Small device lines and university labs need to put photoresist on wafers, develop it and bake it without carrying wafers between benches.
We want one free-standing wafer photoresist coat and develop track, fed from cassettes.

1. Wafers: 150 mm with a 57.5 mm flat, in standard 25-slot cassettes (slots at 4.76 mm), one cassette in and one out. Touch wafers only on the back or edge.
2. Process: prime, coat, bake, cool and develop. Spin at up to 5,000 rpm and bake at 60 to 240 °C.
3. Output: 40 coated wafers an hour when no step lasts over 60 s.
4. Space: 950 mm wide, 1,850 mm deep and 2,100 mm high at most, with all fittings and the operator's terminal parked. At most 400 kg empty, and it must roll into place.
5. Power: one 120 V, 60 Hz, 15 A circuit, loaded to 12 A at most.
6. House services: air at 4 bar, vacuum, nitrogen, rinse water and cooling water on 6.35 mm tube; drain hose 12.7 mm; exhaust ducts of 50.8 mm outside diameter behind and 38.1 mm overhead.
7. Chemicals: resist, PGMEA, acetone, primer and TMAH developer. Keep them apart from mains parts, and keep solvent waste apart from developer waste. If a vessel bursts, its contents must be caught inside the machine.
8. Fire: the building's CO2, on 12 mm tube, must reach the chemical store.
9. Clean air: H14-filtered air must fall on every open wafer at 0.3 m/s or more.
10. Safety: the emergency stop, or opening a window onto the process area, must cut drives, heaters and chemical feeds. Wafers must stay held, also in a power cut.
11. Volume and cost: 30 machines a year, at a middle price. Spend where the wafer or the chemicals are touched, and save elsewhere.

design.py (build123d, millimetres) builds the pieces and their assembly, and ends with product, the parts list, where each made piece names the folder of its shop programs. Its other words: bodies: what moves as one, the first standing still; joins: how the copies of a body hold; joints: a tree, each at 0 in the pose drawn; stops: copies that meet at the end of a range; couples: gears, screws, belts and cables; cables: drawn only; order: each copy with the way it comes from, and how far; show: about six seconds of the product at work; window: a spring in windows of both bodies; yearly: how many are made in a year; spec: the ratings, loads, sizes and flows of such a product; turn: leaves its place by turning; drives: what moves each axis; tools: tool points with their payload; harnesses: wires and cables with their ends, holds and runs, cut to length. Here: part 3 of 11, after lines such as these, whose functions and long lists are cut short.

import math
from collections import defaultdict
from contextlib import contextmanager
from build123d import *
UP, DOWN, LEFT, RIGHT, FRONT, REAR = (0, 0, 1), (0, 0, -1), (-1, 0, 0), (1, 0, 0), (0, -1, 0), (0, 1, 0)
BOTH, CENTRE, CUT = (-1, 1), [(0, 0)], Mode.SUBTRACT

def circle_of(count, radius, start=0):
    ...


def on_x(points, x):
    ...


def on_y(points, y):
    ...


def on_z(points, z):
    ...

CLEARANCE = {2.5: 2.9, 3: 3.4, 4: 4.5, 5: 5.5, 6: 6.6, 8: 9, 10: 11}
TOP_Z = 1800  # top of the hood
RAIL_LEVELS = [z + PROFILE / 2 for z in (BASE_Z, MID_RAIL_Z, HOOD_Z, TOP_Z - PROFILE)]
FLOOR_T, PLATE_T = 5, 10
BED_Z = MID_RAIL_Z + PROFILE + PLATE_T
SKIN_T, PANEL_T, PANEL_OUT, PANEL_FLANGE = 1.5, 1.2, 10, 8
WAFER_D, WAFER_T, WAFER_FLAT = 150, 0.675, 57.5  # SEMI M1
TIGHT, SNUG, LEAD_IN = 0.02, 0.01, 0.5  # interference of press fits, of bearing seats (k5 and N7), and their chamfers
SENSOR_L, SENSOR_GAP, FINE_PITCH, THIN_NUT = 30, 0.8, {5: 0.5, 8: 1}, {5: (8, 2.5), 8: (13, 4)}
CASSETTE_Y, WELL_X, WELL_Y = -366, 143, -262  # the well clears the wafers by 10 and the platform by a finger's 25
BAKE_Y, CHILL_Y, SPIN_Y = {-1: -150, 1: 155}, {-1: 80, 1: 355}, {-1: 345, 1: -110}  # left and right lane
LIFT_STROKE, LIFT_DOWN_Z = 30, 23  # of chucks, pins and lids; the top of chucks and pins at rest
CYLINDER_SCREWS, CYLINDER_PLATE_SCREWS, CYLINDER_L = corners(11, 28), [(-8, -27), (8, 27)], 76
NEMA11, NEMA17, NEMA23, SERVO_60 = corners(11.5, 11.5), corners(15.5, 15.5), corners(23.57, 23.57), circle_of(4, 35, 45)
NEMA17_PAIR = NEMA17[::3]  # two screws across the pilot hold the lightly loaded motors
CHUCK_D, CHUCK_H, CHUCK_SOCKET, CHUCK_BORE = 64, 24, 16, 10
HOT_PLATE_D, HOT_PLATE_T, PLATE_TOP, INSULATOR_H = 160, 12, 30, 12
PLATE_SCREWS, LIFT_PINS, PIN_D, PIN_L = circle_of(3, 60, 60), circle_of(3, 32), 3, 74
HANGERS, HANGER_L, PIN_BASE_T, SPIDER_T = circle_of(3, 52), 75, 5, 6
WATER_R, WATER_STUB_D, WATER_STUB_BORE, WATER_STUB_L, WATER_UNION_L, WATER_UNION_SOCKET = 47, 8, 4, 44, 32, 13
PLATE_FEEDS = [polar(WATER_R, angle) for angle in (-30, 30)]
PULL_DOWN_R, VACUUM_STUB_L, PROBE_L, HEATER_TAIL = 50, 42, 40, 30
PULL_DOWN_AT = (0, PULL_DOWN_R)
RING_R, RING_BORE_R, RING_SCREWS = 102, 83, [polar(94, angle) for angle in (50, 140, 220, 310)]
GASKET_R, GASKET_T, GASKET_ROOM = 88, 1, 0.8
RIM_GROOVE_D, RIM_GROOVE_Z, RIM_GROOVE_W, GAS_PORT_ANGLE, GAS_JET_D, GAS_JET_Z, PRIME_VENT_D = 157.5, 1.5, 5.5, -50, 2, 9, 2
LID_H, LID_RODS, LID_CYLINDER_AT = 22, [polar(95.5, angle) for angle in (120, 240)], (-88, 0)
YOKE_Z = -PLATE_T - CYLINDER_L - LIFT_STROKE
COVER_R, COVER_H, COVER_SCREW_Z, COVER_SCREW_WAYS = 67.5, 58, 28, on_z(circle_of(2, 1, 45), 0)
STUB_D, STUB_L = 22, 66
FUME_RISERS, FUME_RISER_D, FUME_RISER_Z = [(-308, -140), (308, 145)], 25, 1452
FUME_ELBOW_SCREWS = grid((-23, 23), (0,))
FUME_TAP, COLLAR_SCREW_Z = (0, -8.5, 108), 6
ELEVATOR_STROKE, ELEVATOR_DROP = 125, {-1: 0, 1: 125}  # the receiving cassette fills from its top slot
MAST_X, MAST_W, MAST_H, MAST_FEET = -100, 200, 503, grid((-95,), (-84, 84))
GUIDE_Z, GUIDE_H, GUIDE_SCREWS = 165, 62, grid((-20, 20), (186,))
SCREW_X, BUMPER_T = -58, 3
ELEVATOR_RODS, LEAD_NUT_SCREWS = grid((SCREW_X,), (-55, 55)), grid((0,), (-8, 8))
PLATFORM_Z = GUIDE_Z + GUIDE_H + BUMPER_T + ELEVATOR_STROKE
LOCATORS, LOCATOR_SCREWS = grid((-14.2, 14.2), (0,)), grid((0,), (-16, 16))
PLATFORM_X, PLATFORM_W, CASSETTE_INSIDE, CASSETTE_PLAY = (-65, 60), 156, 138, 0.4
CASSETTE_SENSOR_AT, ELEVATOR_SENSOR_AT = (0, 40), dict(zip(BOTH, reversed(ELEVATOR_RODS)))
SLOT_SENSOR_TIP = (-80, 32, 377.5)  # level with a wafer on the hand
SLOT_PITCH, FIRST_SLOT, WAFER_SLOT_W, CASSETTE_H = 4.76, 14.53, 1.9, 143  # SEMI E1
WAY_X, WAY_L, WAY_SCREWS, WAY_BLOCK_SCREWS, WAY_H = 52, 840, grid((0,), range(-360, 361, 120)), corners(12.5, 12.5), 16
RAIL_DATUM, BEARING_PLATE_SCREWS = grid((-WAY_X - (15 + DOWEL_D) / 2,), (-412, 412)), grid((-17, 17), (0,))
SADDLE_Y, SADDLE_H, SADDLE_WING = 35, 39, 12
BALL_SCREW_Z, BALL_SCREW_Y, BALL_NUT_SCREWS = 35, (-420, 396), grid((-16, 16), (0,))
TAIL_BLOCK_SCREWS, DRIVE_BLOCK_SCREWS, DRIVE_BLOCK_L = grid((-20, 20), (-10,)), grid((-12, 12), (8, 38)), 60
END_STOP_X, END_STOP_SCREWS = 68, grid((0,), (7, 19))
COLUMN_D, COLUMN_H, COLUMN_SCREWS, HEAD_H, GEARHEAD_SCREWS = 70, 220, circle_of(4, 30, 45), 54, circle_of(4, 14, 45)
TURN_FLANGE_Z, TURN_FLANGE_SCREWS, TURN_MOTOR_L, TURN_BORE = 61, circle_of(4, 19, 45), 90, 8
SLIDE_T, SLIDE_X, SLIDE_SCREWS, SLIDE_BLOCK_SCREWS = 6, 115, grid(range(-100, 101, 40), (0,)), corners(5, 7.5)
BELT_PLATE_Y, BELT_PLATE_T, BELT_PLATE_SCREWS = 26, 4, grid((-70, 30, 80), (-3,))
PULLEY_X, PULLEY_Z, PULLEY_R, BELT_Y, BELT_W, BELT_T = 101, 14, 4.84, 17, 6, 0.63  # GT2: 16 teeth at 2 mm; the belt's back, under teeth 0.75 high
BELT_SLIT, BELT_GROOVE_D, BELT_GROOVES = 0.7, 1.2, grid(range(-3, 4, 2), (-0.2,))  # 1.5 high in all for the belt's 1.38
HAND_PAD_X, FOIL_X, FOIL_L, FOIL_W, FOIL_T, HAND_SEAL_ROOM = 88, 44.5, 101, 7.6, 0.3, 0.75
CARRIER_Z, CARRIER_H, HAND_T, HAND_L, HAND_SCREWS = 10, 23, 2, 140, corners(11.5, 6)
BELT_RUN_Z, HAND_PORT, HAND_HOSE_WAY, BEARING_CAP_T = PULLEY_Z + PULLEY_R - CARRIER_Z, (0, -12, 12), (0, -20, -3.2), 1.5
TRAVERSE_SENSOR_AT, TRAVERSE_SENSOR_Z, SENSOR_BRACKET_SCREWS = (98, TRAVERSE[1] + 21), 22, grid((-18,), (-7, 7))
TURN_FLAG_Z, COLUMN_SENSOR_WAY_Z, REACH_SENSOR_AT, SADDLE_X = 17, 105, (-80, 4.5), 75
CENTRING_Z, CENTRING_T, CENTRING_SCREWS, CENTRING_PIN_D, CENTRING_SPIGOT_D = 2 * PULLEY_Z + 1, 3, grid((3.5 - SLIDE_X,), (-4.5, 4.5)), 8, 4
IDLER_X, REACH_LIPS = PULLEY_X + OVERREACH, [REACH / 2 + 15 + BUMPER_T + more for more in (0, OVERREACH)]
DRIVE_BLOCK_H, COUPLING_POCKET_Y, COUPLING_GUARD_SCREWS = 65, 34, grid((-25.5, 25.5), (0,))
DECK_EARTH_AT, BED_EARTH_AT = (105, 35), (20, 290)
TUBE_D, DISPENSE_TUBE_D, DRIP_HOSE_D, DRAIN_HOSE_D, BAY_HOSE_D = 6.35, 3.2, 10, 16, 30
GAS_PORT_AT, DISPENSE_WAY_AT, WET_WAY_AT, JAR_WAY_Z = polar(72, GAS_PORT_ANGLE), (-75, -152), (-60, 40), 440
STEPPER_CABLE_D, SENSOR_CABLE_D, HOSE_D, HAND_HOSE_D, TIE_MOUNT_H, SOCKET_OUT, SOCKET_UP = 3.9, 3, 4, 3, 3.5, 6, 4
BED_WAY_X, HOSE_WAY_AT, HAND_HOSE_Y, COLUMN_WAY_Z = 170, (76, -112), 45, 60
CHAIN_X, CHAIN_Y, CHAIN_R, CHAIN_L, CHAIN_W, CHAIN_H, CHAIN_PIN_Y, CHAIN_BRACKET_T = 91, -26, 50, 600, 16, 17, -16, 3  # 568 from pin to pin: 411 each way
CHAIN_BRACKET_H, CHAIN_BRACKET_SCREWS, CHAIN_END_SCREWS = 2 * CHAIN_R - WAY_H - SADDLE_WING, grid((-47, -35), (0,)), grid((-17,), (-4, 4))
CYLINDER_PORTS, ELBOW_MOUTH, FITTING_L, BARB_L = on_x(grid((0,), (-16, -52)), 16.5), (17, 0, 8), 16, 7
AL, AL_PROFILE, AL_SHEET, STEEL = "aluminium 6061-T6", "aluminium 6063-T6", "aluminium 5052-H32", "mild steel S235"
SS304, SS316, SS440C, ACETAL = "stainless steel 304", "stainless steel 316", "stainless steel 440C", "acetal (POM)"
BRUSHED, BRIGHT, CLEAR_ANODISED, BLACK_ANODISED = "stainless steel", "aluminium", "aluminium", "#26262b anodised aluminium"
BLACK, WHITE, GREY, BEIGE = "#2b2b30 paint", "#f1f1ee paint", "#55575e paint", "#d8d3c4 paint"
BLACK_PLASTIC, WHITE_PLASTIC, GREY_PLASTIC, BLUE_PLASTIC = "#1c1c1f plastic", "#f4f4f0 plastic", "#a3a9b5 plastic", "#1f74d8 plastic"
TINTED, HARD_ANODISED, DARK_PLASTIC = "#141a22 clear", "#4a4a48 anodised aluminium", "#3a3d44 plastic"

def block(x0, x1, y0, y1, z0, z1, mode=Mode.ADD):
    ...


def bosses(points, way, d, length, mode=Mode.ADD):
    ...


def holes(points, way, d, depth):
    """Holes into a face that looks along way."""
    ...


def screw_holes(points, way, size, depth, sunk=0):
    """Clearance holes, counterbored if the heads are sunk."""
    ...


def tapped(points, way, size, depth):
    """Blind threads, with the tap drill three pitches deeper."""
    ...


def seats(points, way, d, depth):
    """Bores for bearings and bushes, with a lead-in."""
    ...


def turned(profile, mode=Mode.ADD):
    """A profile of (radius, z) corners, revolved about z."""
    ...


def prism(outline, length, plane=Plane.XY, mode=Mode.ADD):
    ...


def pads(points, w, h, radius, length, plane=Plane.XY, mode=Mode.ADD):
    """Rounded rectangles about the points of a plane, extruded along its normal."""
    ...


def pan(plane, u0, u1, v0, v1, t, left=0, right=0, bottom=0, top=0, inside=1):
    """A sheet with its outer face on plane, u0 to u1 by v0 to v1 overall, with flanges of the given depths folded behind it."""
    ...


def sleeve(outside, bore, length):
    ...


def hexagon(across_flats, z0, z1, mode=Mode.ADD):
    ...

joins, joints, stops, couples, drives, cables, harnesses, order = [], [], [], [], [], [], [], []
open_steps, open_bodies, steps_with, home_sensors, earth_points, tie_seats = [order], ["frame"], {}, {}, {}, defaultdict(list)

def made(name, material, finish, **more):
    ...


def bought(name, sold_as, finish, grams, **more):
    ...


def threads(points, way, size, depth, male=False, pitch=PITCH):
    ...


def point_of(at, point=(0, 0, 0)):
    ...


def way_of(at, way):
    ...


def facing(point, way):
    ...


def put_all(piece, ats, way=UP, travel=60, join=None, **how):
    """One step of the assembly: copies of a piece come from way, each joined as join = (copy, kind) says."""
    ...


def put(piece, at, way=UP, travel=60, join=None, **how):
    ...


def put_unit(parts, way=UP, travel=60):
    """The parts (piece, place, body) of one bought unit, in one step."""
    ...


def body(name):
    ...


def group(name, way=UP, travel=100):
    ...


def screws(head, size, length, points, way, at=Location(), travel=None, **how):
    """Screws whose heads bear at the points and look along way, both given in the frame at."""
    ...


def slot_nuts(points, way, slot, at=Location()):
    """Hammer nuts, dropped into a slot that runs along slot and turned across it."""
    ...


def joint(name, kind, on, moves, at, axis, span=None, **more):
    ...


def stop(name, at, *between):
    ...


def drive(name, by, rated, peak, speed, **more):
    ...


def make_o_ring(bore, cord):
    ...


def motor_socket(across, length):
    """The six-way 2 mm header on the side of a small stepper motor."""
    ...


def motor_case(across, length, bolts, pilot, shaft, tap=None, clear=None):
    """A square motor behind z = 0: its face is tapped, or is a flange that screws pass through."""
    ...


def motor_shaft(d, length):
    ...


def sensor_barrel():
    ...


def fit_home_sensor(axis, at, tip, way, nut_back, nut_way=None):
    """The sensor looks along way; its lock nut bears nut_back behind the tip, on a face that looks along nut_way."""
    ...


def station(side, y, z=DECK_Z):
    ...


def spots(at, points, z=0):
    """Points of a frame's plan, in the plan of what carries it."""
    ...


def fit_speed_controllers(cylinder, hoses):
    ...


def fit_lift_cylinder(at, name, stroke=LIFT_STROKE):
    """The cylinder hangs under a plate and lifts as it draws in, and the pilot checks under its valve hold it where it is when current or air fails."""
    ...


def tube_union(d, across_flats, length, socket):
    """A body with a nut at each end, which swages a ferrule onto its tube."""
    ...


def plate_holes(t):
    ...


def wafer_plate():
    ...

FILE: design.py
@bought("Thermocouple", "screw-in thermocouple type K, M4, with glass-fibre lead", BRUSHED, 6, threads=threads([(0, 0, 0)], UP, 4, 7, male=True))
def make_thermocouple():
    with BuildPart() as part:
        turned([(0, -7), (2, -7), (2, 0), (3, 0), (3, PROBE_L), (0, PROBE_L)])
        hexagon(7, PROBE_L - 9, PROBE_L - 3)
    return part.part


@made("Vacuum stub", SS316, BRUSHED, threads=threads([(0, 0, -1.6)], UP, 5, 3.9, male=True))
def make_vacuum_stub():  # keeps the plate's heat from the hose
    with BuildPart() as part:
        turned([(1, -5.5), (1.9, -5.5), (2.5, -4.9), (2.5, -1.6), (1.9, -1.6), (1.9, 0), (4, 0), (4, VACUUM_STUB_L), (2.1, VACUUM_STUB_L), (2.1, 10), (1, 9.6)])
        holes([(0, 0, VACUUM_STUB_L)], UP, 5, 6)
        for s in BOTH:
            block(s * 3.5, s * 5, -4, 4, VACUUM_STUB_L - 6, VACUUM_STUB_L, CUT)
    return part.part


@made("Chill plate", AL, CLEAR_ANODISED)
def make_chill_plate():
    with BuildPart() as part:
        wafer_plate()
        with BuildSketch():
            SlotArc(Edge.make_circle(WATER_R, start_angle=30, end_angle=330), 10)
        extrude(amount=6, mode=CUT)
    return part.part


@made("Chill cover", AL, CLEAR_ANODISED)
def make_chill_cover():
    with BuildPart() as part:
        bosses([(0, 0, 0)], UP, HOT_PLATE_D, 6)
        plate_holes(6)
        holes(on_z(PLATE_FEEDS, 0), DOWN, WATER_STUB_D + 0.1, 6)
    return part.part


@made("Water stub", AL, CLEAR_ANODISED)
def make_water_stub():
    bore, r, nose = WATER_STUB_BORE / 2, WATER_STUB_D / 2, WATER_UNION_SOCKET + 2
    with BuildPart() as part:
        turned([(bore, 0), (TUBE_D / 2, 0), (TUBE_D / 2, nose), (r, nose + 1), (r, WATER_STUB_L), (bore, WATER_STUB_L)])
    return part.part


@bought("Water union", "compression union for 6.35 mm tube, aluminium, 10 bar", BRIGHT, 10)
def make_water_union():
    return tube_union(TUBE_D, 14, WATER_UNION_L, WATER_UNION_SOCKET)


@bought("Plate insulator", "steatite spacer 10 x 4.3 x 12", WHITE_PLASTIC, 2)
def make_plate_insulator():
    return sleeve(10, 4.3, INSULATOR_H)


@bought("Hanger spacer", "spacer 10 x 5.3 x 75, aluminium", CLEAR_ANODISED, 11)
def make_hanger_spacer():
    return sleeve(10, 5.3, HANGER_L)


@made("Pin lift base", AL, CLEAR_ANODISED)
def make_pin_lift_base():
    with BuildPart() as part:
        bosses([(0, 0, 0)], UP, 120, PIN_BASE_T)
        Hole(11.25)
        screw_holes(on_z(HANGERS, 0), DOWN, 5, PIN_BASE_T)
        screw_holes(on_z(NEMA17_PAIR, 0), DOWN, 3, PIN_BASE_T)
    return part.part


PIN_ACTUATOR = "captive stepper linear actuator NEMA 17, 31.8 stroke, 0.025 mm a step, 24 V 0.7 A"


@bought("Pin actuator", PIN_ACTUATOR, BLACK, 240, threads=threads(on_z(NEMA17, 0), UP, 3, 6))
def make_pin_actuator():
    with BuildPart() as part:
        pads(CENTRE, 42, 42, 4, -34)
        motor_socket(42, 34)
        turned([(0, 0), (11, 0), (11, 2), (10, 2), (10, 30), (0, 30)])
        holes([(0, 0, 30)], UP, 8.1, 60)
        holes(on_z(NEMA17, 0), UP, 3, 6)
    return part.part


@bought("Pin actuator rod", PIN_ACTUATOR, "steel", 25, threads=threads([(0, 0, 0)], UP, 4, 9))
def make_pin_actuator_rod():
    with BuildPart() as part:
        bosses([(0, 0, 0)], DOWN, 8, 66)
        holes([(0, 0, 0)], UP, 4, 9)
    return part.part


@made("Pin carrier", AL, CLEAR_ANODISED)
def make_pin_carrier():
    with BuildPart() as part:
        with BuildSketch() as plan:
            with PolarLocations(16, 3):
                SlotCenterToCenter(32, 12)
            fillet([v for v in plan.vertices() if 6.5 < math.hypot(v.X, v.Y) < 8], 10)
        extrude(amount=SPIDER_T)
        Hole(CLEARANCE[4] / 2)
        holes(on_z(LIFT_PINS, 0), DOWN, PIN_D - TIGHT, SPIDER_T)
    return part.part


@made("Lift pin", SS316, BRUSHED)
def make_lift_pin():
    with BuildPart() as part:
        bosses([(0, 0, 0)], UP, PIN_D, PIN_L)
        fillet(part.edges().sort_by(Axis.Z)[-1], 1)
        chamfer(part.edges().sort_by(Axis.Z)[0], 0.3)
    return part.part


@made("Bake ring", AL, BLACK_ANODISED)
def make_bake_ring():
    top, rebate = PLATE_TOP, [(RING_BORE_R, 4), (RING_BORE_R + 1.2, GASKET_ROOM), (GASKET_R + 1, GASKET_ROOM), (GASKET_R + 1, 0)]
    with BuildPart() as part:
        turned([*rebate, (RING_R, 0), (RING_R, top), (88.9, top), (88.9, top - 2), (85.6, top - 2), (85.6, top), (RING_BORE_R, top)])
        holes(on_z(LID_RODS, 0), DOWN, 8.5, top)
        tapped(on_z(RING_SCREWS, 0), DOWN, 4, 12)
    return part.part


@bought("Lid seal", "hollow O-ring 168 x 2.5, wall 0.4, FKM", "black rubber", 2.7, material="rubber FKM")
def make_lid_seal():  # 80 of the lid's 105 N squeeze it by a fifth; drawn solid
    return make_o_ring(171.1, 2.5)


@bought("Rim seal", "O-ring 155 x 5, FKM", "black rubber", 18, material="rubber FKM")
def make_rim_seal():  # squeezed 15% between prime plate and ring, it parts the vapour from the heater; the wafer covers the pins' holes
    return make_o_ring(RIM_GROOVE_D - 0.7, 5)


@made("Chamber gasket", "silicone", "#b5482f rubber")
def make_chamber_gasket():  # seals the ring to the deck, and closes round all that passes through it
    with BuildPart() as part:
        bosses([(0, 0, 0)], UP, 2 * GASKET_R, GASKET_T)
        for points, d in ((PLATE_SCREWS, 10), (LIFT_PINS, PIN_D + 0.3), ([PULL_DOWN_AT, GAS_PORT_AT, PLATE_FEEDS[1]], 7.5), (PLATE_FEEDS[:1], 5.5)):
            holes(on_z(points, 0), DOWN, d, GASKET_T)
    return part.part


def cover_screws(radius, z):
    return [((radius * way[0], radius * way[1], z), way) for way in COVER_SCREW_WAYS]


def chamber_lid(vents, d):
    spigot, top = COVER_R - 3.2, LID_H + COVER_SCREW_Z + 6
    with BuildPart() as part:
        turned([(0, 14), (RING_BORE_R, 14), (RING_BORE_R, 0), (RING_R, 0), (RING_R, LID_H - 1), (RING_R - 1, LID_H), (spigot, LID_H), (spigot, top), (57, top), (57, 20), (0, 20)])
        holes(on_z(vents, 14), DOWN, d, 6)
        screw_holes(on_z(LID_RODS, 0), DOWN, 4, LID_H)
        for point, way in cover_screws(spigot, LID_H + COVER_SCREW_Z):
            holes([point], way, 4, 9)
    return part.part


@made("Bake lid", AL, BLACK_ANODISED, inside=BRIGHT)
def make_bake_lid():  # its chamber is masked and stays bright; the plate then loses about 130 of its 200 W at 275 C
    return chamber_lid(circle_of(12, 45) + circle_of(4, 18), 4.5)


@made("Prime lid", AL, BLACK_ANODISED, inside=BRIGHT)
def make_prime_lid():  # the vapour crosses the wafer from the rim to this one orifice, which passes the 2 l/min that are fed at 160 Pa
    return chamber_lid(CENTRE, PRIME_VENT_D)


@made("Bake cover", AL, BLACK_ANODISED)
def make_bake_cover():
    bore = (STUB_D - 3 * TIGHT) / 2
    with BuildPart() as part:
        turned([(COVER_R - 3, 0), (COVER_R, 0), (COVER_R, COVER_H - 1), (COVER_R - 1, COVER_H), (bore, COVER_H), (bore, COVER_H - 10), (COVER_R - 3, COVER_H - 10)])
        for point, way in cover_screws(COVER_R, COVER_SCREW_Z):
            screw_holes([point], way, 4, 5)
    return part.part


@made("Fume stub", AL, BLACK_ANODISED)
def make_fume_stub():  # knurled where it sits in the cover
    return sleeve(STUB_D, STUB_D - 3, STUB_L)


@bought("Hose cuff", "hose cuff for 22 mm corrugated hose, silicone, with clip", "#7f93ad plastic", 12)
def make_hose_cuff():
    with BuildPart() as part:
        turned([(STUB_D / 2, 0), (13.5, 0), (13.5, 17), (15, 17), (15, 23), (STUB_D / 2, 23)])
        block(14, 24, -3, 3, 17, 23)
    return part.part


@made("Lid rod", SS304, BRUSHED)
def make_lid_rod():
    length = PLATE_TOP - YOKE_Z
    with BuildPart() as part:
        bosses([(0, 0, 0)], UP, 8, length)
        tapped([(0, 0, 0)], DOWN, 4, 12)
        tapped([(0, 0, length)], UP, 4, 12)
    return part.part


@made("Lid yoke", AL, CLEAR_ANODISED)
def make_lid_yoke():
    half = [(-104, 36), (-58, 92), (-38, 92), (-38, 72), (-70, 30)]
    with BuildPart() as part:
        prism(half + [(x, -y) for x, y in reversed(half)], -PLATE_T)
        fillet(part.edges().filter_by(Axis.Z), 6)
        screw_holes(on_z(LID_RODS, 0), UP, 4, PLATE_T)
        screw_holes(spots(Pos(*LID_CYLINDER_AT), CYLINDER_PLATE_SCREWS), UP, 5, PLATE_T)
    return part.part


@made("Fume elbow", AL, BLACK_ANODISED)
def make_fume_elbow():
    with BuildPart() as part:
        block(-17, 17, -31, 31, -18, 18)
        bosses([(17, 0, 0)], RIGHT, STUB_D, 16)
        holes([(33, 0, 0)], RIGHT, 18, 33)
        holes([(0, 0, 18)], UP, 22, 30)
        holes([(0, 0, 18)], UP, FUME_RISER_D + 0.1, 6)
        screw_holes(on_x(FUME_ELBOW_SCREWS, 17), RIGHT, 6, 34, sunk=9)
    return part.part


@made("Fume riser", SS304, BRUSHED)
def make_fume_riser():
    with BuildPart() as part:
        add(sleeve(FUME_RISER_D, FUME_RISER_D - 3, TOP_Z + SKIN_T + 12 - FUME_RISER_Z))
        bosses([(0, 0, FUME_TAP[2])], FRONT, 18, FUME_RISER_D, CUT)
    return part.part


@made("Fume collar", AL, CLEAR_ANODISED)
def make_fume_collar():  # takes the 38.1 mm bake exhaust
    with BuildPart() as part:
        turned([(12.55, 0), (22.5, 0), (22.5, 12), (20.6, 12), (20.6, 40), (19.05, 40), (19.05, 20), (12.55, 12)])
        holes([(0, -22.5, COLLAR_SCREW_Z)], FRONT, 4, 12)
    return part.part


def fit_pin_lift(at, name, **first):
    base, carrier_at = at * Pos(0, 0, -PLATE_T - HANGER_L - PIN_BASE_T), at * Pos(0, 0, LIFT_DOWN_Z - PIN_L)
    put_all("Hanger spacer", [base * Pos(x, y, PIN_BASE_T) for x, y in HANGERS], DOWN)
    with group(name, DOWN, 160):
        put("Pin lift base", base)
        actuator = put_unit([("Pin actuator", base, "frame"), ("Pin actuator rod", carrier_at, name)], DOWN)
        screws("Cap", 3, 10, on_z(NEMA17_PAIR, PIN_BASE_T), UP, base)
        with body(name):
            carrier = put("Pin carrier", carrier_at)
            screws("Button", 4, 12, [(0, 0, SPIDER_T)], UP, carrier_at)
            put_all("Lift pin", [carrier_at * Pos(x, y) for x, y in LIFT_PINS], join=(carrier, "press"))
    screws("Cap", 5, 90, on_z(HANGERS, 0), DOWN, base)
    joint(name, "slide", "frame", name, point_of(at), UP, [0, LIFT_STROKE], **first)
    drive(name, actuator, 80, 130, 25)


def fit_bake_station(side):
    at, name = station(side, BAKE_Y[side]), {-1: "prime", 1: "bake"}[side]
    lid, top = f"{name} lid", at * Pos(0, 0, PLATE_TOP)
    cylinder = at * Pos(*LID_CYLINDER_AT, -PLATE_T)
    fit_lift_cylinder(cylinder, lid)
    put("Chamber gasket", at)
    put_all("Plate insulator", [at * Pos(x, y) for x, y in PLATE_SCREWS])
    put("Heater clamp", at * Pos(0, 0, INSULATOR_H))
    put("Heater", top * Pos(0, 0, -HOT_PLATE_T - 2))
    plate = put("Hot plate", top * Pos(0, 0, -HOT_PLATE_T))
    earth_points["plate", side] = screws("Cap", 4, 35, on_z(PLATE_SCREWS, -PLATE_T), DOWN, at)[0]
    earth_points["deck", side] = put("Earth stud", at * facing((*DECK_EARTH_AT, -PLATE_T), DOWN), DOWN)
    port = top * Location(Plane((*PULL_DOWN_AT, -HOT_PLATE_T), RIGHT, DOWN))
    put("Vacuum stub", port, DOWN)
    put("Vacuum elbow", port * Pos(0, 0, VACUUM_STUB_L), DOWN)
    put("Thermocouple", top * facing((*PLATE_FEEDS[0], -HOT_PLATE_T), DOWN), DOWN)
    inlet = at * facing((*GAS_PORT_AT, -PLATE_T), DOWN)  # the bake chamber's nitrogen rises round the plate
    if side < 0:  # the primer goes past the heater in a stub of its own
        stem = top * facing((*GAS_PORT_AT, -HOT_PLATE_T), DOWN)
        put("Vacuum stub", stem, DOWN)
        put("Rim seal", top * Pos(0, 0, RIM_GROOVE_Z + RIM_GROOVE_W / 2 - HOT_PLATE_T), join=(plate, "press"))
        inlet = stem * Pos(0, 0, VACUUM_STUB_L)
    put("Push-in fitting", inlet, DOWN)
    fit_speed_controllers(cylinder, (0, -side, 0))
    ring = put("Bake ring", at)
    screws("Cap", 4, 20, on_z(RING_SCREWS, -PLATE_T), DOWN, at)
    put("Lid seal", top * Pos(0, 0, -0.75), join=(ring, "press"))  # stretched 2% round the groove's inner wall
    fit_pin_lift(at, f"{name} pins", after={lid: LIFT_STROKE})
    with body(lid):
        with group(f"{lid} yoke", DOWN, 200):
            put("Lid yoke", at * Pos(0, 0, YOKE_Z))
            put_all("Lid rod", [at * Pos(x, y, YOKE_Z) for x, y in LID_RODS])
            screws("Cap", 4, 20, on_z(LID_RODS, YOKE_Z - PLATE_T), DOWN, at)
        screws("Cap", 5, 16, on_z(CYLINDER_PLATE_SCREWS, YOKE_Z - PLATE_T), DOWN, at * Pos(*LID_CYLINDER_AT))
        with group(lid):
            put(lid.capitalize(), top)
            cover = put("Bake cover", top * Pos(0, 0, LID_H))
            for point, way in cover_screws(COVER_R, LID_H + COVER_SCREW_Z):
                screws("Cap", 4, 10, [point], way, top)
            stub = put("Fume stub", top * Pos(0, 0, LID_H + COVER_H - 10), join=(cover, "press"))
            put("Hose cuff", top * Pos(0, 0, LID_H + COVER_H + 40) * Rot(0, 0, 45), join=(stub, "clamp"))
        screws("Cap", 4, 30, on_z(LID_RODS, LID_H), UP, top)


def fit_chill_station(side):
    at, name = station(side, CHILL_Y[side]), {-1: "left chill", 1: "right chill"}[side]
    put_all("Plate insulator", [at * Pos(x, y) for x, y in PLATE_SCREWS])
    with group(f"{name} plate"):
        cover = put("Chill cover", at * Pos(0, 0, INSULATOR_H))
        put("Chill plate", at * Pos(0, 0, PLATE_TOP - HOT_PLATE_T), join=(cover, "braze"))
        tails = [at * Pos(x, y, PLATE_TOP - HOT_PLATE_T - WATER_STUB_L) for x, y in PLATE_FEEDS]
        stubs = put_all("Water stub", tails, DOWN, join=(cover, "braze"))
    screws("Cap", 4, 35, on_z(PLATE_SCREWS, -PLATE_T), DOWN, at)
    for tail, stub in zip(tails, stubs):
        put("Water union", tail * Pos(0, 0, WATER_UNION_SOCKET - WATER_UNION_L), DOWN, 30, (stub, "crimp"))
    fit_pin_lift(at, f"{name} pins")


def fit_fume_hoses():
    for side, lid, (x, y) in zip(BOTH, ("prime lid", "bake lid"), FUME_RISERS):
        elbow = Pos(x, y, RAIL_LEVELS[2]) * Rot(0, 0, 90 + side * 90)
        slot_nuts(on_x(FUME_ELBOW_SCREWS, -17), RIGHT, REAR, elbow)
        put("Fume elbow", elbow, way_of(elbow, RIGHT))
        screws("Cap", 6, 35, on_x(FUME_ELBOW_SCREWS, 8), RIGHT, elbow, 60)
        cuff = point_of(station(side, BAKE_Y[side]), (0, 0, PLATE_TOP + LID_H + COVER_H + 62))
        bow = ["frame", point_of(elbow, (108, 12, -85)), UP]
        cables.append({"d": 26, "finish": "#8b867c plastic", "through": [[lid, cuff, UP], bow, ["frame", point_of(elbow, (30, 0, 0)), way_of(elbow, LEFT)]]})  # the fume hose, drawn only


# ---------------------------------------------------------------- Cassette elevators


@made("Elevator mast", AL, BLACK_ANODISED)
def make_elevator_mast():
    with BuildPart() as part:
        block(0, PLATE_T, -MAST_W / 2, MAST_W / 2, 0, MAST_H)
        for middle, w, h in (((0, 80), 136, 176), ((0, 245), 136, 80), ((-18, 398), 84, 108), ((-39, MAST_H), 42, 82)):
            pads([middle], w, h, 5, PLATE_T, Plane.YZ, CUT)
        screw_holes(on_x(GUIDE_SCREWS, 0), LEFT, 6, PLATE_T, sunk=5)
        holes([(0, *SLOT_SENSOR_TIP[1:])], LEFT, 5, PLATE_T)
        tapped([(x - MAST_X, y, 0) for x, y in MAST_FEET], DOWN, 5, 14)
    return part.part

@made("Elevator guide", AL, BLACK_ANODISED)
def make_elevator_guide():
    back = MAST_X + PLATE_T - SCREW_X
    with BuildPart() as part:
        block(back, 16, -72, 72, 0, GUIDE_H)
        seats([(0, y, GUIDE_H) for _, y in ELEVATOR_RODS], UP, 21 - SNUG, GUIDE_H)
        Hole(4.5)
        tapped([(back, y, z - GUIDE_Z) for y, z in GUIDE_SCREWS], LEFT, 6, 14)
    return part.part


@bought("Ball bush", "linear ball bush 12 x 21 x 57", "steel", 65)
def make_ball_bush():
    return sleeve(21, 12.04, 57)


@made("Elevator rod", "hardened shaft steel", "chrome")
def make_elevator_rod():
    length = PLATFORM_Z - GUIDE_Z + BUMPER_T
    with BuildPart() as part:
        bosses([(0, 0, 0)], UP, 12, length)
        chamfer(part.edges().filter_by(GeomType.CIRCLE), 0.5)
        tapped([(0, 0, 0)], DOWN, 5, 14)
        tapped([(0, 0, length)], UP, 5, 14)
    return part.part


@made("Elevator tie", AL, BLACK_ANODISED)
def make_elevator_tie():
    with BuildPart() as part:
        pads(CENTRE, 30, 132, 6, -PLATE_T)
        Hole(5.25)
        holes(on_z(LEAD_NUT_SCREWS, 0), UP, 3, PLATE_T)
        screw_holes([(0, y, 0) for _, y in ELEVATOR_RODS], UP, 5, PLATE_T)
    return part.part


@made("Cassette platform", AL, BLACK_ANODISED)
def make_cassette_platform():
    with BuildPart() as part:
        pads([(sum(PLATFORM_X) / 2, 0)], PLATFORM_X[1] - PLATFORM_X[0], PLATFORM_W, 24, PLATE_T)
        screw_holes(on_z(ELEVATOR_RODS, PLATE_T), UP, 5, PLATE_T, sunk=5.5)
        holes([(x, y, 0) for x, _ in LOCATORS for _, y in LOCATOR_SCREWS], DOWN, 3, PLATE_T)
        holes([(*CASSETTE_SENSOR_AT, 0)], DOWN, 8, PLATE_T)
    return part.part


@made("Cassette locator", ACETAL, BLACK_PLASTIC)
def make_cassette_locator():
    with BuildPart() as part:
        block(-8, 8, -25, 25, 0, 7)
        chamfer(part.edges().group_by(Axis.Z)[-1].filter_by(Axis.Y), 2)
        screw_holes(on_z(LOCATOR_SCREWS, 7), UP, 3, 7, sunk=3.5)
    return part.part


@made("Cassette key", ACETAL, BLACK_PLASTIC)
def make_cassette_key():  # flanks the H-bar and centres the cassette between its open legs; turned round, the cassette stands on it, off the sensor
    half = (CASSETTE_INSIDE - CASSETTE_PLAY) / 2
    with BuildPart() as part:
        block(-8, 22, -half, half, 0, 7)
        chamfer(part.edges().group_by(Axis.Z)[-1], 2)
        screw_holes(on_z(LOCATOR_SCREWS, 7), UP, 3, 7, sunk=3.5)
    return part.part


@bought("Cassette sensor", "capacitive proximity switch M8 x 1, 24 V PNP", BRUSHED, 10, threads=threads([(0, 0, 0)], UP, 8, 30, male=True, pitch=FINE_PITCH))
def make_cassette_sensor():
    with BuildPart() as part:
        turned([(0, 0), (4, 0), (4, -30), (3, -30), (3, -38), (0, -38)])
    return part.part


@bought("Slot sensor", "focused reflex photoelectric sensor M5 x 30, 20 mm range, 24 V PNP", BRUSHED, 4, threads=threads([(0, 0, 0)], UP, 5, SENSOR_L - 4, male=True, pitch=FINE_PITCH))
def make_slot_sensor():  # sees each wafer's edge through the cassette's open back as the elevator runs
    with BuildPart() as part:
        sensor_barrel()
        holes([(0, 0, 0)], UP, 3.5, 0.5)
    return part.part


ELEVATOR_DRIVE = "stepper motor NEMA 17 x 40, 24 V 1.2 A, with lead screw Tr8 x 2 and nut"


@bought("Elevator motor", ELEVATOR_DRIVE, BLACK, 260, threads=threads(on_z(NEMA17, 0), UP, 3, 5))
def make_elevator_motor():
    return motor_case(42, 40, NEMA17, 22, 8, tap=3)


@bought("Lead screw", ELEVATOR_DRIVE, BRUSHED, 110)
def make_lead_screw():
    with BuildPart() as part:
        bosses([(0, 0, -12)], UP, 8, 225)
    return part.part


@bought("Lead nut", ELEVATOR_DRIVE, "brass", 14)
def make_lead_nut():
    with BuildPart() as part:
        turned([(4.05, -4), (11, -4), (11, 0), (5.1, 0), (5.1, 10), (4.05, 10)])
        screw_holes(on_z(LEAD_NUT_SCREWS, 0), UP, 3, 4)
    return part.part


@bought("Cassette", "wafer cassette 150 mm, 25 slots, H-bar, PP", "#d5dadc plastic", 330, prop=True)
def make_cassette():
    half = [(45, 84), (-30, 84), (-72, 52), (-72, 38)]
    with BuildPart() as part:
        prism(half + [(x, -y) for x, y in reversed(half)], CASSETTE_H)
        with BuildSketch():
            SlotCenterPoint((50, 0), (0, 0), CASSETTE_INSIDE)
            Rectangle(160, 76)
        extrude(amount=CASSETTE_H - 4, mode=CUT)
        with BuildSketch(*[Plane.XY.offset(FIRST_SLOT + k * SLOT_PITCH) for k in range(25)]):
            SlotCenterPoint((50, 0), (0, 0), WAFER_D + 2.4)
        extrude(amount=WAFER_SLOT_W / 2, both=True, mode=CUT)
        block(-6, 6, -80, 80, 0, 7)
    return part.part


def fit_elevator(side):
    at, drop, name = station(side, CASSETTE_Y, BED_Z), ELEVATOR_DROP[side], {-1: "send elevator", 1: "receive elevator"}[side]
    axis = at * Pos(SCREW_X, 0)
    tie_at, platform_at, face = axis * Pos(0, 0, GUIDE_Z - BUMPER_T - drop), at * Pos(0, 0, PLATFORM_Z - drop), axis * Pos(0, 0, -PLATE_T)
    motor = put_unit([("Elevator motor", face, "frame"), ("Lead screw", face, f"{name} screw")], DOWN, 240)
    screws("Cap", 3, 10, on_z(NEMA17, PLATE_T - 4), UP, face)
    flag = GUIDE_Z - BUMPER_T - ELEVATOR_STROKE - PLATE_T - 5 - SENSOR_GAP  # a rod's screw head at the bottom of the stroke
    fit_home_sensor(name, at, (*ELEVATOR_SENSOR_AT[side], flag), UP, flag, UP)
    with group(name, UP, 300):
        guide = put("Elevator guide", axis * Pos(0, 0, GUIDE_Z))
        put_all("Ball bush", [at * Pos(x, y, GUIDE_Z + 2.5) for x, y in ELEVATOR_RODS], UP, 70, (guide, "press"))
        upper = put("Bumper", axis * facing((0, 28, GUIDE_Z + GUIDE_H), DOWN), join=(guide, "glue"))
        lower = put("Bumper", axis * Pos(0, 28, GUIDE_Z), DOWN, join=(guide, "glue"))
        put("Elevator mast", at * Pos(MAST_X, 0), way_of(at, LEFT))
        screws("Cap", 6, 16, on_x(GUIDE_SCREWS, MAST_X + 5), LEFT, at)
        with body(name):
            put_all("Elevator rod", [tie_at * Pos(0, y) for _, y in ELEVATOR_RODS], UP, 220)
            platform = put("Cassette platform", platform_at)
            screws("Cap", 5, 16, on_z(ELEVATOR_RODS, PLATE_T - 5.5), UP, platform_at)
            for piece, (x, y) in zip(("Cassette locator", "Cassette key"), LOCATORS):
                put(piece, platform_at * Pos(x, y, PLATE_T))
                screws("Cap", 3, 10, on_z(LOCATOR_SCREWS, 3.5), UP, platform_at * Pos(x, y, PLATE_T))
            put("Cassette sensor", platform_at * Pos(*CASSETTE_SENSOR_AT, PLATE_T - 0.5), DOWN)
            put("Lock nut M8", platform_at * facing((*CASSETTE_SENSOR_AT, 0), DOWN), DOWN)
            tie = put("Elevator tie", tie_at, DOWN)
            screws("Cap", 5, 20, [(0, y, -PLATE_T) for _, y in ELEVATOR_RODS], DOWN, tie_at)
            nut = put("Lead nut", tie_at * Pos(0, 0, -PLATE_T), DOWN)
            screws("Cap", 3, 12, on_z(LEAD_NUT_SCREWS, -PLATE_T - 4), DOWN, tie_at)
        put("Slot sensor", at * facing(SLOT_SENSOR_TIP, RIGHT), way_of(at, LEFT), SENSOR_L)
        put("Lock nut M5", at * facing((MAST_X, *SLOT_SENSOR_TIP[1:]), LEFT), way_of(at, LEFT), 15)
    screws("Cap", 5, 16, on_z(MAST_FEET, 5.5 - PLATE_T), DOWN, at)
    joint(name, "slide", "frame", name, point_of(axis), UP, [drop - ELEVATOR_STROKE, drop])
    joint(f"{name} screw", "hinge", "frame", f"{name} screw", point_of(axis), UP)
    couples.append({"follows": f"{name} screw", "drive": name, "ratio": -180, "between": [motor[1], nut], "unit": True})
    stop(name, drop, tie, lower)
    stop(name, drop - ELEVATOR_STROKE, platform, upper)
    drive(name, motor, 230, 370, 25)  # the screw locks itself
    return platform, platform_at * Pos(0, 0, PLATE_T), name


def load_cassette(platform, at, carrier):
    with body(carrier), group("cassette", UP, 300):
        cassette = put("Cassette", at, join=(platform, "rests"))
        put("Wafer", at * Pos(0, 0, FIRST_SLOT + 24 * SLOT_PITCH - WAFER_SLOT_W / 2), way_of(at, RIGHT), 160, (cassette, "rests"))


# ---------------------------------------------------------------- Handler: traverse, turn and reach

TRAVERSE_GUIDE, REACH_GUIDE = "miniature profile rail 15 x 840 with long block", "miniature profile rail 9 x 215 with block"
BALL_SCREW = "ball screw 12 x 20 lead with flanged nut, ends machined"
TRAVERSE_MOTOR = "stepper motor NEMA 23 x 50, 24 V 2.8 A, 0.9 N m"
TURN_MOTOR = "hollow-shaft stepper motor with strain wave gear 42 mm, 30:1, 24 V 1 A"
REACH_MOTOR = "stepper motor NEMA 11 x 32, 24 V 0.7 A, 0.06 N m"
IDLER = "idler pulley, 16 teeth at 2 mm, ball bearing on an M4 stud"


def profile_rail(w, h, length, bolts, along_x=False):
    with BuildPart() as part:
        Box(*((length, w) if along_x else (w, length)), h, align=(Align.CENTER, Align.CENTER, Align.MIN))
        screw_holes(on_z(bolts, h), UP, 3, h, sunk=3.5)
    return part.part


@bought("Traverse rail", TRAVERSE_GUIDE, "steel", 890)
def make_traverse_rail():
    return profile_rail(15, 10, WAY_L, WAY_SCREWS)


@bought("Traverse block", TRAVERSE_GUIDE, "steel", 92, threads=threads(on_z(WAY_BLOCK_SCREWS, WAY_H), UP, 3, 5))
def make_traverse_block():
    with BuildPart() as part:
        block(-16, 16, -29.5, 29.5, 4, WAY_H)
        block(-7.53, 7.53, -30, 30, 0, 10.03, CUT)
        holes(on_z(WAY_BLOCK_SCREWS, WAY_H), UP, 3, 5)
    return part.part


@bought("Ball screw", BALL_SCREW, "steel", 700, threads=threads([(0, 0, BALL_SCREW_Y[1] + 18)], UP, 8, 11, male=True, pitch=FINE_PITCH))
def make_ball_screw():
    tail, head = BALL_SCREW_Y
    with BuildPart() as part:
        turned([(0, tail - 10), (4, tail - 10), (4, tail), (6, tail), (6, head), (4, head), (4, head + 30), (0, head + 30)])
        block(3.5, 5, -4, 4, head + 19, head + 30, CUT)
    return part.part


@bought("Bearing nut", "precision lock nut M8 x 1 for ball screw ends, self-locking", "blackened steel", 4, threads=threads([(0, 0, 6.5)], UP, 8, 6.5, pitch=FINE_PITCH))
def make_bearing_nut():
    with BuildPart() as part:
        bosses([(0, 0, 0)], UP, 12, 1.5)
        hexagon(13, 1.5, 6.5)
        Hole(4)
    return part.part


@made("Bearing plate", SS304, BRUSHED)
def make_bearing_plate():  # clamps the fixed bearing's outer ring in the drive block
    with BuildPart() as part:
        pads(CENTRE, 44, 30, 3, BEARING_CAP_T)
        Hole(9)
        screw_holes(on_z(BEARING_PLATE_SCREWS, 0), DOWN, 3, BEARING_CAP_T)
    return part.part


@bought("Ball nut", BALL_SCREW, "steel", 150)
def make_ball_nut():
    with BuildPart() as part:
        pads(CENTRE, 42, 28, 8, 8, Plane.XZ)
        bosses([(0, 0, 0)], REAR, 24, 40)
        holes([(0, -8, 0)], FRONT, 12.1, 48)
        screw_holes(on_y(BALL_NUT_SCREWS, -8), FRONT, 4, 8)
    return part.part


@bought("Traverse motor", TRAVERSE_MOTOR, BLACK, 657)
def make_traverse_motor():
    return motor_case(56, 50, NEMA23, 38.1, 8, clear=4)


@bought("Traverse motor shaft", TRAVERSE_MOTOR, "steel", 13)
def make_traverse_motor_shaft():
    return motor_shaft(8, 22)


@made("Tail block", AL, CLEAR_ANODISED)
def make_tail_block():
    with BuildPart() as part:
        block(-30, 30, -20, 0, 0, 52)
        seats([(0, 0, BALL_SCREW_Z)], REAR, 22.02, 9)  # this bearing floats
        holes([(0, 0, BALL_SCREW_Z)], REAR, 18, 20)
        tapped(on_z(TAIL_BLOCK_SCREWS, 0), DOWN, 5, 12)
    return part.part


@made("Drive block", AL, CLEAR_ANODISED)
def make_drive_block():
    with BuildPart() as part:
        block(-30, 30, 0, DRIVE_BLOCK_L, 0, DRIVE_BLOCK_H)
        pads([(0, COUPLING_POCKET_Y)], 42, 36, 8.5, -47, Plane.XY.offset(DRIVE_BLOCK_H), CUT)
        tapped(spots(Pos(0, COUPLING_POCKET_Y), COUPLING_GUARD_SCREWS, DRIVE_BLOCK_H), UP, 3, 8)
        seats([(0, 0, BALL_SCREW_Z)], FRONT, 22 - SNUG, 7)
        tapped([(x, 0, BALL_SCREW_Z) for x, _ in BEARING_PLATE_SCREWS], FRONT, 3, 8)
        holes([(0, 0, BALL_SCREW_Z)], FRONT, 18, 20)
        holes([(0, DRIVE_BLOCK_L, BALL_SCREW_Z)], REAR, 38.2, 3)
        holes([(0, DRIVE_BLOCK_L, BALL_SCREW_Z)], REAR, 28, 14)
        tapped([(x, DRIVE_BLOCK_L, BALL_SCREW_Z + z) for x, z in NEMA23], REAR, 4, 11.5)
        tapped(on_z(DRIVE_BLOCK_SCREWS, 0), DOWN, 5, 12)
    return part.part


@made("Coupling guard", SS304, BRUSHED)
def make_coupling_guard():
    with BuildPart() as part:
        pads(CENTRE, 60, 46, 3, SKIN_T)
        screw_holes(on_z(COUPLING_GUARD_SCREWS, 0), DOWN, 3, SKIN_T)
    return part.part


@made("End stop", AL, CLEAR_ANODISED)
def make_end_stop():
    with BuildPart() as part:
        block(-7.5, 7.5, 0, 26, 0, 30)
        screw_holes(on_z(END_STOP_SCREWS, 30), UP, 4, 30, sunk=8)
    return part.part


@made("Saddle", AL, CLEAR_ANODISED)
def make_saddle():
    nut_z = BALL_SCREW_Z - WAY_H
    with BuildPart() as part:
        block(-SADDLE_X, SADDLE_X, -SADDLE_Y, SADDLE_Y, 0, SADDLE_WING)
        block(-COLUMN_D / 2, COLUMN_D / 2, -SADDLE_Y, SADDLE_Y, 0, SADDLE_H)
        holes([(0, -SADDLE_Y, nut_z)], FRONT, 24.5, 2 * SADDLE_Y)
        tapped([(x, -SADDLE_Y, nut_z) for x, _ in BALL_NUT_SCREWS], FRONT, 4, 9)
        screw_holes([(s * WAY_X + x, y, 0) for s in BOTH for x, y in WAY_BLOCK_SCREWS], DOWN, 3, SADDLE_WING)
        screw_holes(on_z(COLUMN_SCREWS, 0), DOWN, 4, SADDLE_H, sunk=5)
        holes(spots(Pos(CHAIN_X, CHAIN_Y), CHAIN_BRACKET_SCREWS), DOWN, 4, SADDLE_WING)
    return part.part


@made("Column", AL, CLEAR_ANODISED)
def make_column():
    with BuildPart() as part:
        turned([(25, 0), (COLUMN_D / 2, 0), (COLUMN_D / 2, COLUMN_H), (25, COLUMN_H)])
        tapped(on_z(COLUMN_SCREWS, 0), DOWN, 4, 13)
        tapped(on_z(COLUMN_SCREWS, COLUMN_H), UP, 4, 13)
        holes([(COLUMN_D / 2, 0, COLUMN_WAY_Z)], RIGHT, 22, 15)  # cable ways
        holes([(0, COLUMN_D / 2, COLUMN_SENSOR_WAY_Z)], REAR, 14, 15)
    return part.part


@made("Turn head", AL, CLEAR_ANODISED)
def make_turn_head():
    r, seat = COLUMN_D / 2, 21 - SNUG / 2
    with BuildPart() as part:
        turned([(11.05, 0), (r, 0), (r, HEAD_H), (seat + LEAD_IN, HEAD_H), (seat, HEAD_H - LEAD_IN), (seat, 24), (18, 24), (18, 6), (11.05, 6)])
        screw_holes(on_z(COLUMN_SCREWS, HEAD_H), UP, 4, HEAD_H)
        screw_holes(on_z(GEARHEAD_SCREWS, 0), DOWN, 3, 6)
        holes([(r, 0, TURN_FLAG_Z)], RIGHT, 6, 19)
        holes([(0, r, TURN_FLAG_Z)], REAR, 5, 19)
        holes([(0, r, TURN_FLAG_Z)], REAR, 14, 1)
    return part.part


@made("Bearing cap", SS304, BRUSHED)
def make_bearing_cap():
    with BuildPart() as part:
        add(sleeve(COLUMN_D, 37, BEARING_CAP_T))
        screw_holes(on_z(COLUMN_SCREWS, 0), DOWN, 4, BEARING_CAP_T)
    return part.part


@made("Sensor bracket", SS304, BRUSHED)
def make_sensor_bracket():
    with BuildPart() as part:
        pan(Plane.YZ, -14, 14, 0, TRAVERSE_SENSOR_Z + 9, 2, bottom=26)
        screw_holes([(0, 0, TRAVERSE_SENSOR_Z)], RIGHT, 5, 2)
        screw_holes(on_z(SENSOR_BRACKET_SCREWS, 0), DOWN, 4, 2)
    return part.part


@bought("Turn motor", TURN_MOTOR, BLACK, 507, threads=threads(on_z(GEARHEAD_SCREWS, 0), UP, 3, 8))
def make_turn_motor():
    with BuildPart() as part:
        turned([(0, -TURN_MOTOR_L), (19, -TURN_MOTOR_L), (19, -45), (21, -45), (21, 0), (11, 0), (11, 2), (6.1, 2), (6.1, -12), (0, -12)])
        Hole(TURN_BORE / 2)
        holes(on_z(GEARHEAD_SCREWS, 0), UP, 3, 8)
    return part.part


@bought("Turn motor shaft", TURN_MOTOR, "steel", 13)
def make_turn_motor_shaft():
    with BuildPart() as part:
        add(motor_shaft(12, 22))
        Hole(TURN_BORE / 2)
    return part.part


@made("Bearing spacer", AL, CLEAR_ANODISED)
def make_bearing_spacer():
    return sleeve(41.8, 36, 6)


@made("Turn shaft", SS304, BRUSHED)
def make_turn_shaft():
    journal, bore = 10 + SNUG / 2, TURN_BORE / 2
    clip_groove = [(journal, 22.7), (9.5, 22.7), (9.5, 24), (journal, 24)]  # DIN 471
    head = [(journal, HEAD_H), (13, HEAD_H), (13, HEAD_H + 2), (25, HEAD_H + 2), (25, TURN_FLANGE_Z), (8, TURN_FLANGE_Z)]
    with BuildPart() as part:
        turned([(6, 10), (9.5, 10), (journal, 11), *clip_groove, *head, (bore, TURN_FLANGE_Z - 6), (bore, 25), (6, 25)])
        holes(on_z(TURN_FLANGE_SCREWS, TURN_FLANGE_Z), UP, 3, 5)
        holes([(11, 0, TURN_FLAG_Z)], RIGHT, 4, 9)
    return part.part


@made("Reach base", AL, BLACK_ANODISED)
def make_reach_base():
    with BuildPart() as part:
        block(-SLIDE_X, SLIDE_X, -20, BELT_PLATE_Y, -SLIDE_T, 0)
        for s, lip in zip(BOTH, REACH_LIPS):
            block(s * lip, s * SLIDE_X, -8, 8, 0, CENTRING_Z)
        tapped(on_z(CENTRING_SCREWS, CENTRING_Z), UP, 3, 7)
        pads([(0, 11)], TURN_BORE, 50, 3.5, 4.8, Plane.XY.offset(-SLIDE_T), CUT)  # way for the leads and the hand's vacuum tube
        holes([HAND_HOSE_WAY], FRONT, HAND_HOSE_D, 8)
        holes(on_z(SLIDE_SCREWS, 0), UP, 3, SLIDE_T)
        screw_holes(on_z(TURN_FLANGE_SCREWS, 0), UP, 3, SLIDE_T, sunk=3)
        tapped(on_y(BELT_PLATE_SCREWS, BELT_PLATE_Y), REAR, 3, 8)
    return part.part


@bought("Reach rail", REACH_GUIDE, "steel", 80)
def make_reach_rail():
    return profile_rail(9, 6.5, 215, SLIDE_SCREWS, along_x=True)


@bought("Reach block", REACH_GUIDE, "steel", 16, threads=threads(on_z(SLIDE_BLOCK_SCREWS, CARRIER_Z), UP, 3, 4))
def make_reach_block():
    with BuildPart() as part:
        block(-14.5, 14.5, -10, 10, 2, CARRIER_Z)
        block(-15, 15, -4.53, 4.53, 0, 6.53, CUT)
        holes(on_z(SLIDE_BLOCK_SCREWS, CARRIER_Z), UP, 3, 4)
    return part.part


@made("Belt plate", AL, BLACK_ANODISED)
def make_belt_plate():
    with BuildPart() as part:
        block(-SLIDE_X - 1, SLIDE_X, 0, BELT_PLATE_T, -SLIDE_T, CENTRING_Z)
        holes([(-PULLEY_X, 0, PULLEY_Z)], FRONT, 22.5, BELT_PLATE_T)
        screw_holes([(x - PULLEY_X, 0, PULLEY_Z + z) for x, z in NEMA11], FRONT, 2.5, BELT_PLATE_T)
        with BuildSketch(Plane.XZ):  # the idler slides in to take the belt, and out to tension it
            with Locations((IDLER_X - 1, PULLEY_Z)):
                SlotCenterToCenter(5, CLEARANCE[4])
        extrude(amount=-BELT_PLATE_T, mode=CUT)
        holes(on_y([REACH_SENSOR_AT], 0), FRONT, 5, BELT_PLATE_T)
        pads([(-3, -SLIDE_T)], 16, 18, 3, -BELT_PLATE_T, Plane.XZ, CUT)  # cable way
        screw_holes(on_y(BELT_PLATE_SCREWS, 0), FRONT, 3, BELT_PLATE_T)
    return part.part


@bought("Reach motor", REACH_MOTOR, BLACK, 106, threads=threads(on_z(NEMA11, 0), UP, 2.5, 5))
def make_reach_motor():
    return motor_case(28, 32, NEMA11, 22, 5, tap=2.5)


@bought("Reach motor shaft", REACH_MOTOR, "steel", 4)
def make_reach_motor_shaft():
    return motor_shaft(5, 17)


def pulley(bore, hub):
    side = BELT_W / 2 + 0.3
    turned([(bore / 2, -hub), (6.5, -hub), (6.5, -side), (PULLEY_R, -side), (PULLEY_R, side), (6.5, side), (6.5, side + 1), (bore / 2, side + 1)])


@bought("Reach pulley", "timing pulley, 16 teeth at 2 mm, bore 5", CLEAR_ANODISED, 4, threads=threads([(6.5, 0, -6)], RIGHT, 3, 4))
def make_reach_pulley():
    with BuildPart() as part:
        pulley(5, 8.7)
        holes([(6.5, 0, -6)], RIGHT, 3, 5)
    return part.part


@bought("Idler pulley", IDLER, CLEAR_ANODISED, 3)
def make_idler_pulley():
    with BuildPart() as part:
        pulley(4.1, 4.3)
    return part.part


@bought("Idler stud", IDLER, "steel", 3, threads=threads([(0, 0, BELT_Y - BELT_PLATE_Y)], UP, 4, 8.5, male=True))
def make_idler_stud():
    seat = BELT_Y - BELT_PLATE_Y
    with BuildPart() as part:
        turned([(0, seat - 8.5), (2, seat - 8.5), (2, seat), (5, seat), (5, seat + 3), (3.5, -4.4), (2, -4.4), (2, 4.4), (3.5, 4.4), (3.5, 5.4), (0, 5.4)])
    return part.part


@bought("Reach belt", "timing belt GT2 442 x 6, 2 mm pitch", "black rubber", 4)
def make_reach_belt():  # its teeth, which lie in the grooves of pulleys and carrier, are left out
    with BuildPart() as part:
        with BuildSketch(Plane.XZ):
            SlotCenterToCenter(PULLEY_X + IDLER_X, 2 * (PULLEY_R + BELT_T))
            SlotCenterToCenter(PULLEY_X + IDLER_X, 2 * PULLEY_R, mode=CUT)
        extrude(amount=BELT_W / 2, both=True)
    return part.part


@made("Hand carrier", AL, BLACK_ANODISED)
def make_hand_carrier():
    with BuildPart() as part:
        block(-15, 15, -12, 11.4, 0, CARRIER_H)
        block(-4, 4, 0, BELT_Y + 4, BELT_RUN_Z - 4, BELT_RUN_Z + 7)
        block(-4, 4, BELT_Y - BELT_W / 2, BELT_Y + 4, BELT_RUN_Z, BELT_RUN_Z + BELT_SLIT, CUT)
        holes([(x, BELT_Y + 4, BELT_RUN_Z + z) for x, z in BELT_GROOVES], REAR, BELT_GROOVE_D, 4 + BELT_W / 2)  # take four teeth of the GT2 belt
        holes([(0, BELT_Y, BELT_RUN_Z + 7)], UP, 3, 11)  # a set screw keeps the belt's upper run from walking out of the slit
        screw_holes(on_z(SLIDE_BLOCK_SCREWS, CARRIER_H), UP, 3, CARRIER_H, sunk=6)
        tapped(on_z(HAND_SCREWS, CARRIER_H), UP, 3, 7)
        holes([(0, 0, CARRIER_H)], UP, 2.8, 14)  # vacuum way, from the M3 port in the side
        holes([(0, 0, CARRIER_H)], UP, 6.25, HAND_SEAL_ROOM)  # its O-ring seals on the foil
        holes([HAND_PORT], FRONT, 2.5, 12)
        holes([HAND_PORT], FRONT, 3, 5)
    return part.part


@bought("Hand barb", "barb fitting M3 for 3 x 2 tube", "nickel", 0.6, threads=threads([(0, 0, 0)], UP, 3, 4.5, male=True))
def make_hand_barb():
    with BuildPart() as part:
        turned([(0, -4.5), (1.5, -4.5), (1.5, 3), (1.05, 3), (1.05, 5), (1.35, 5), (1, BARB_L), (0, BARB_L)])
        hexagon(5, 0, 3)
        Hole(0.7)
    return part.part


@made("Hand", AL, HARD_ANODISED)
def make_hand():
    half = [(-15, 15), (55, 15), (105, 50), (HAND_L + 45, 50)]
    with BuildPart() as part:
        with BuildSketch() as plan:
            Polygon(*[(x, -y) for x, y in half], *reversed(half), align=None)
            SlotCenterPoint((HAND_L + 50, 0), (HAND_L, 0), CHUCK_D + 12, mode=CUT)
            fillet([v for v in plan.vertices() if abs(v.X - HAND_L) > 1 and abs(v.Y) > 1], 5)
        extrude(amount=HAND_T)
        pads([(HAND_PAD_X / 2, 0)], HAND_PAD_X + 4, 3, 1.3, 0.9, mode=CUT)  # vacuum channel; the foil laps it by 2 or more all round
        pads([(FOIL_X, 0)], FOIL_L + 0.4, FOIL_W + 0.4, 2, FOIL_T, mode=CUT)
        pads([(HAND_PAD_X, 0)], 10, 36, 4, -0.4, Plane.XY.offset(HAND_T), CUT)
        holes([(HAND_PAD_X, 0, 0)], DOWN, 2, HAND_T)
        screw_holes(on_z(HAND_SCREWS, 0), DOWN, 3, HAND_T)
    return part.part


@made("Hand foil", SS304, BRUSHED)
def make_hand_foil():
    with BuildPart() as part:
        pads([(FOIL_X, 0)], FOIL_L, FOIL_W, 2, FOIL_T)
        Hole(1.25)
    return part.part
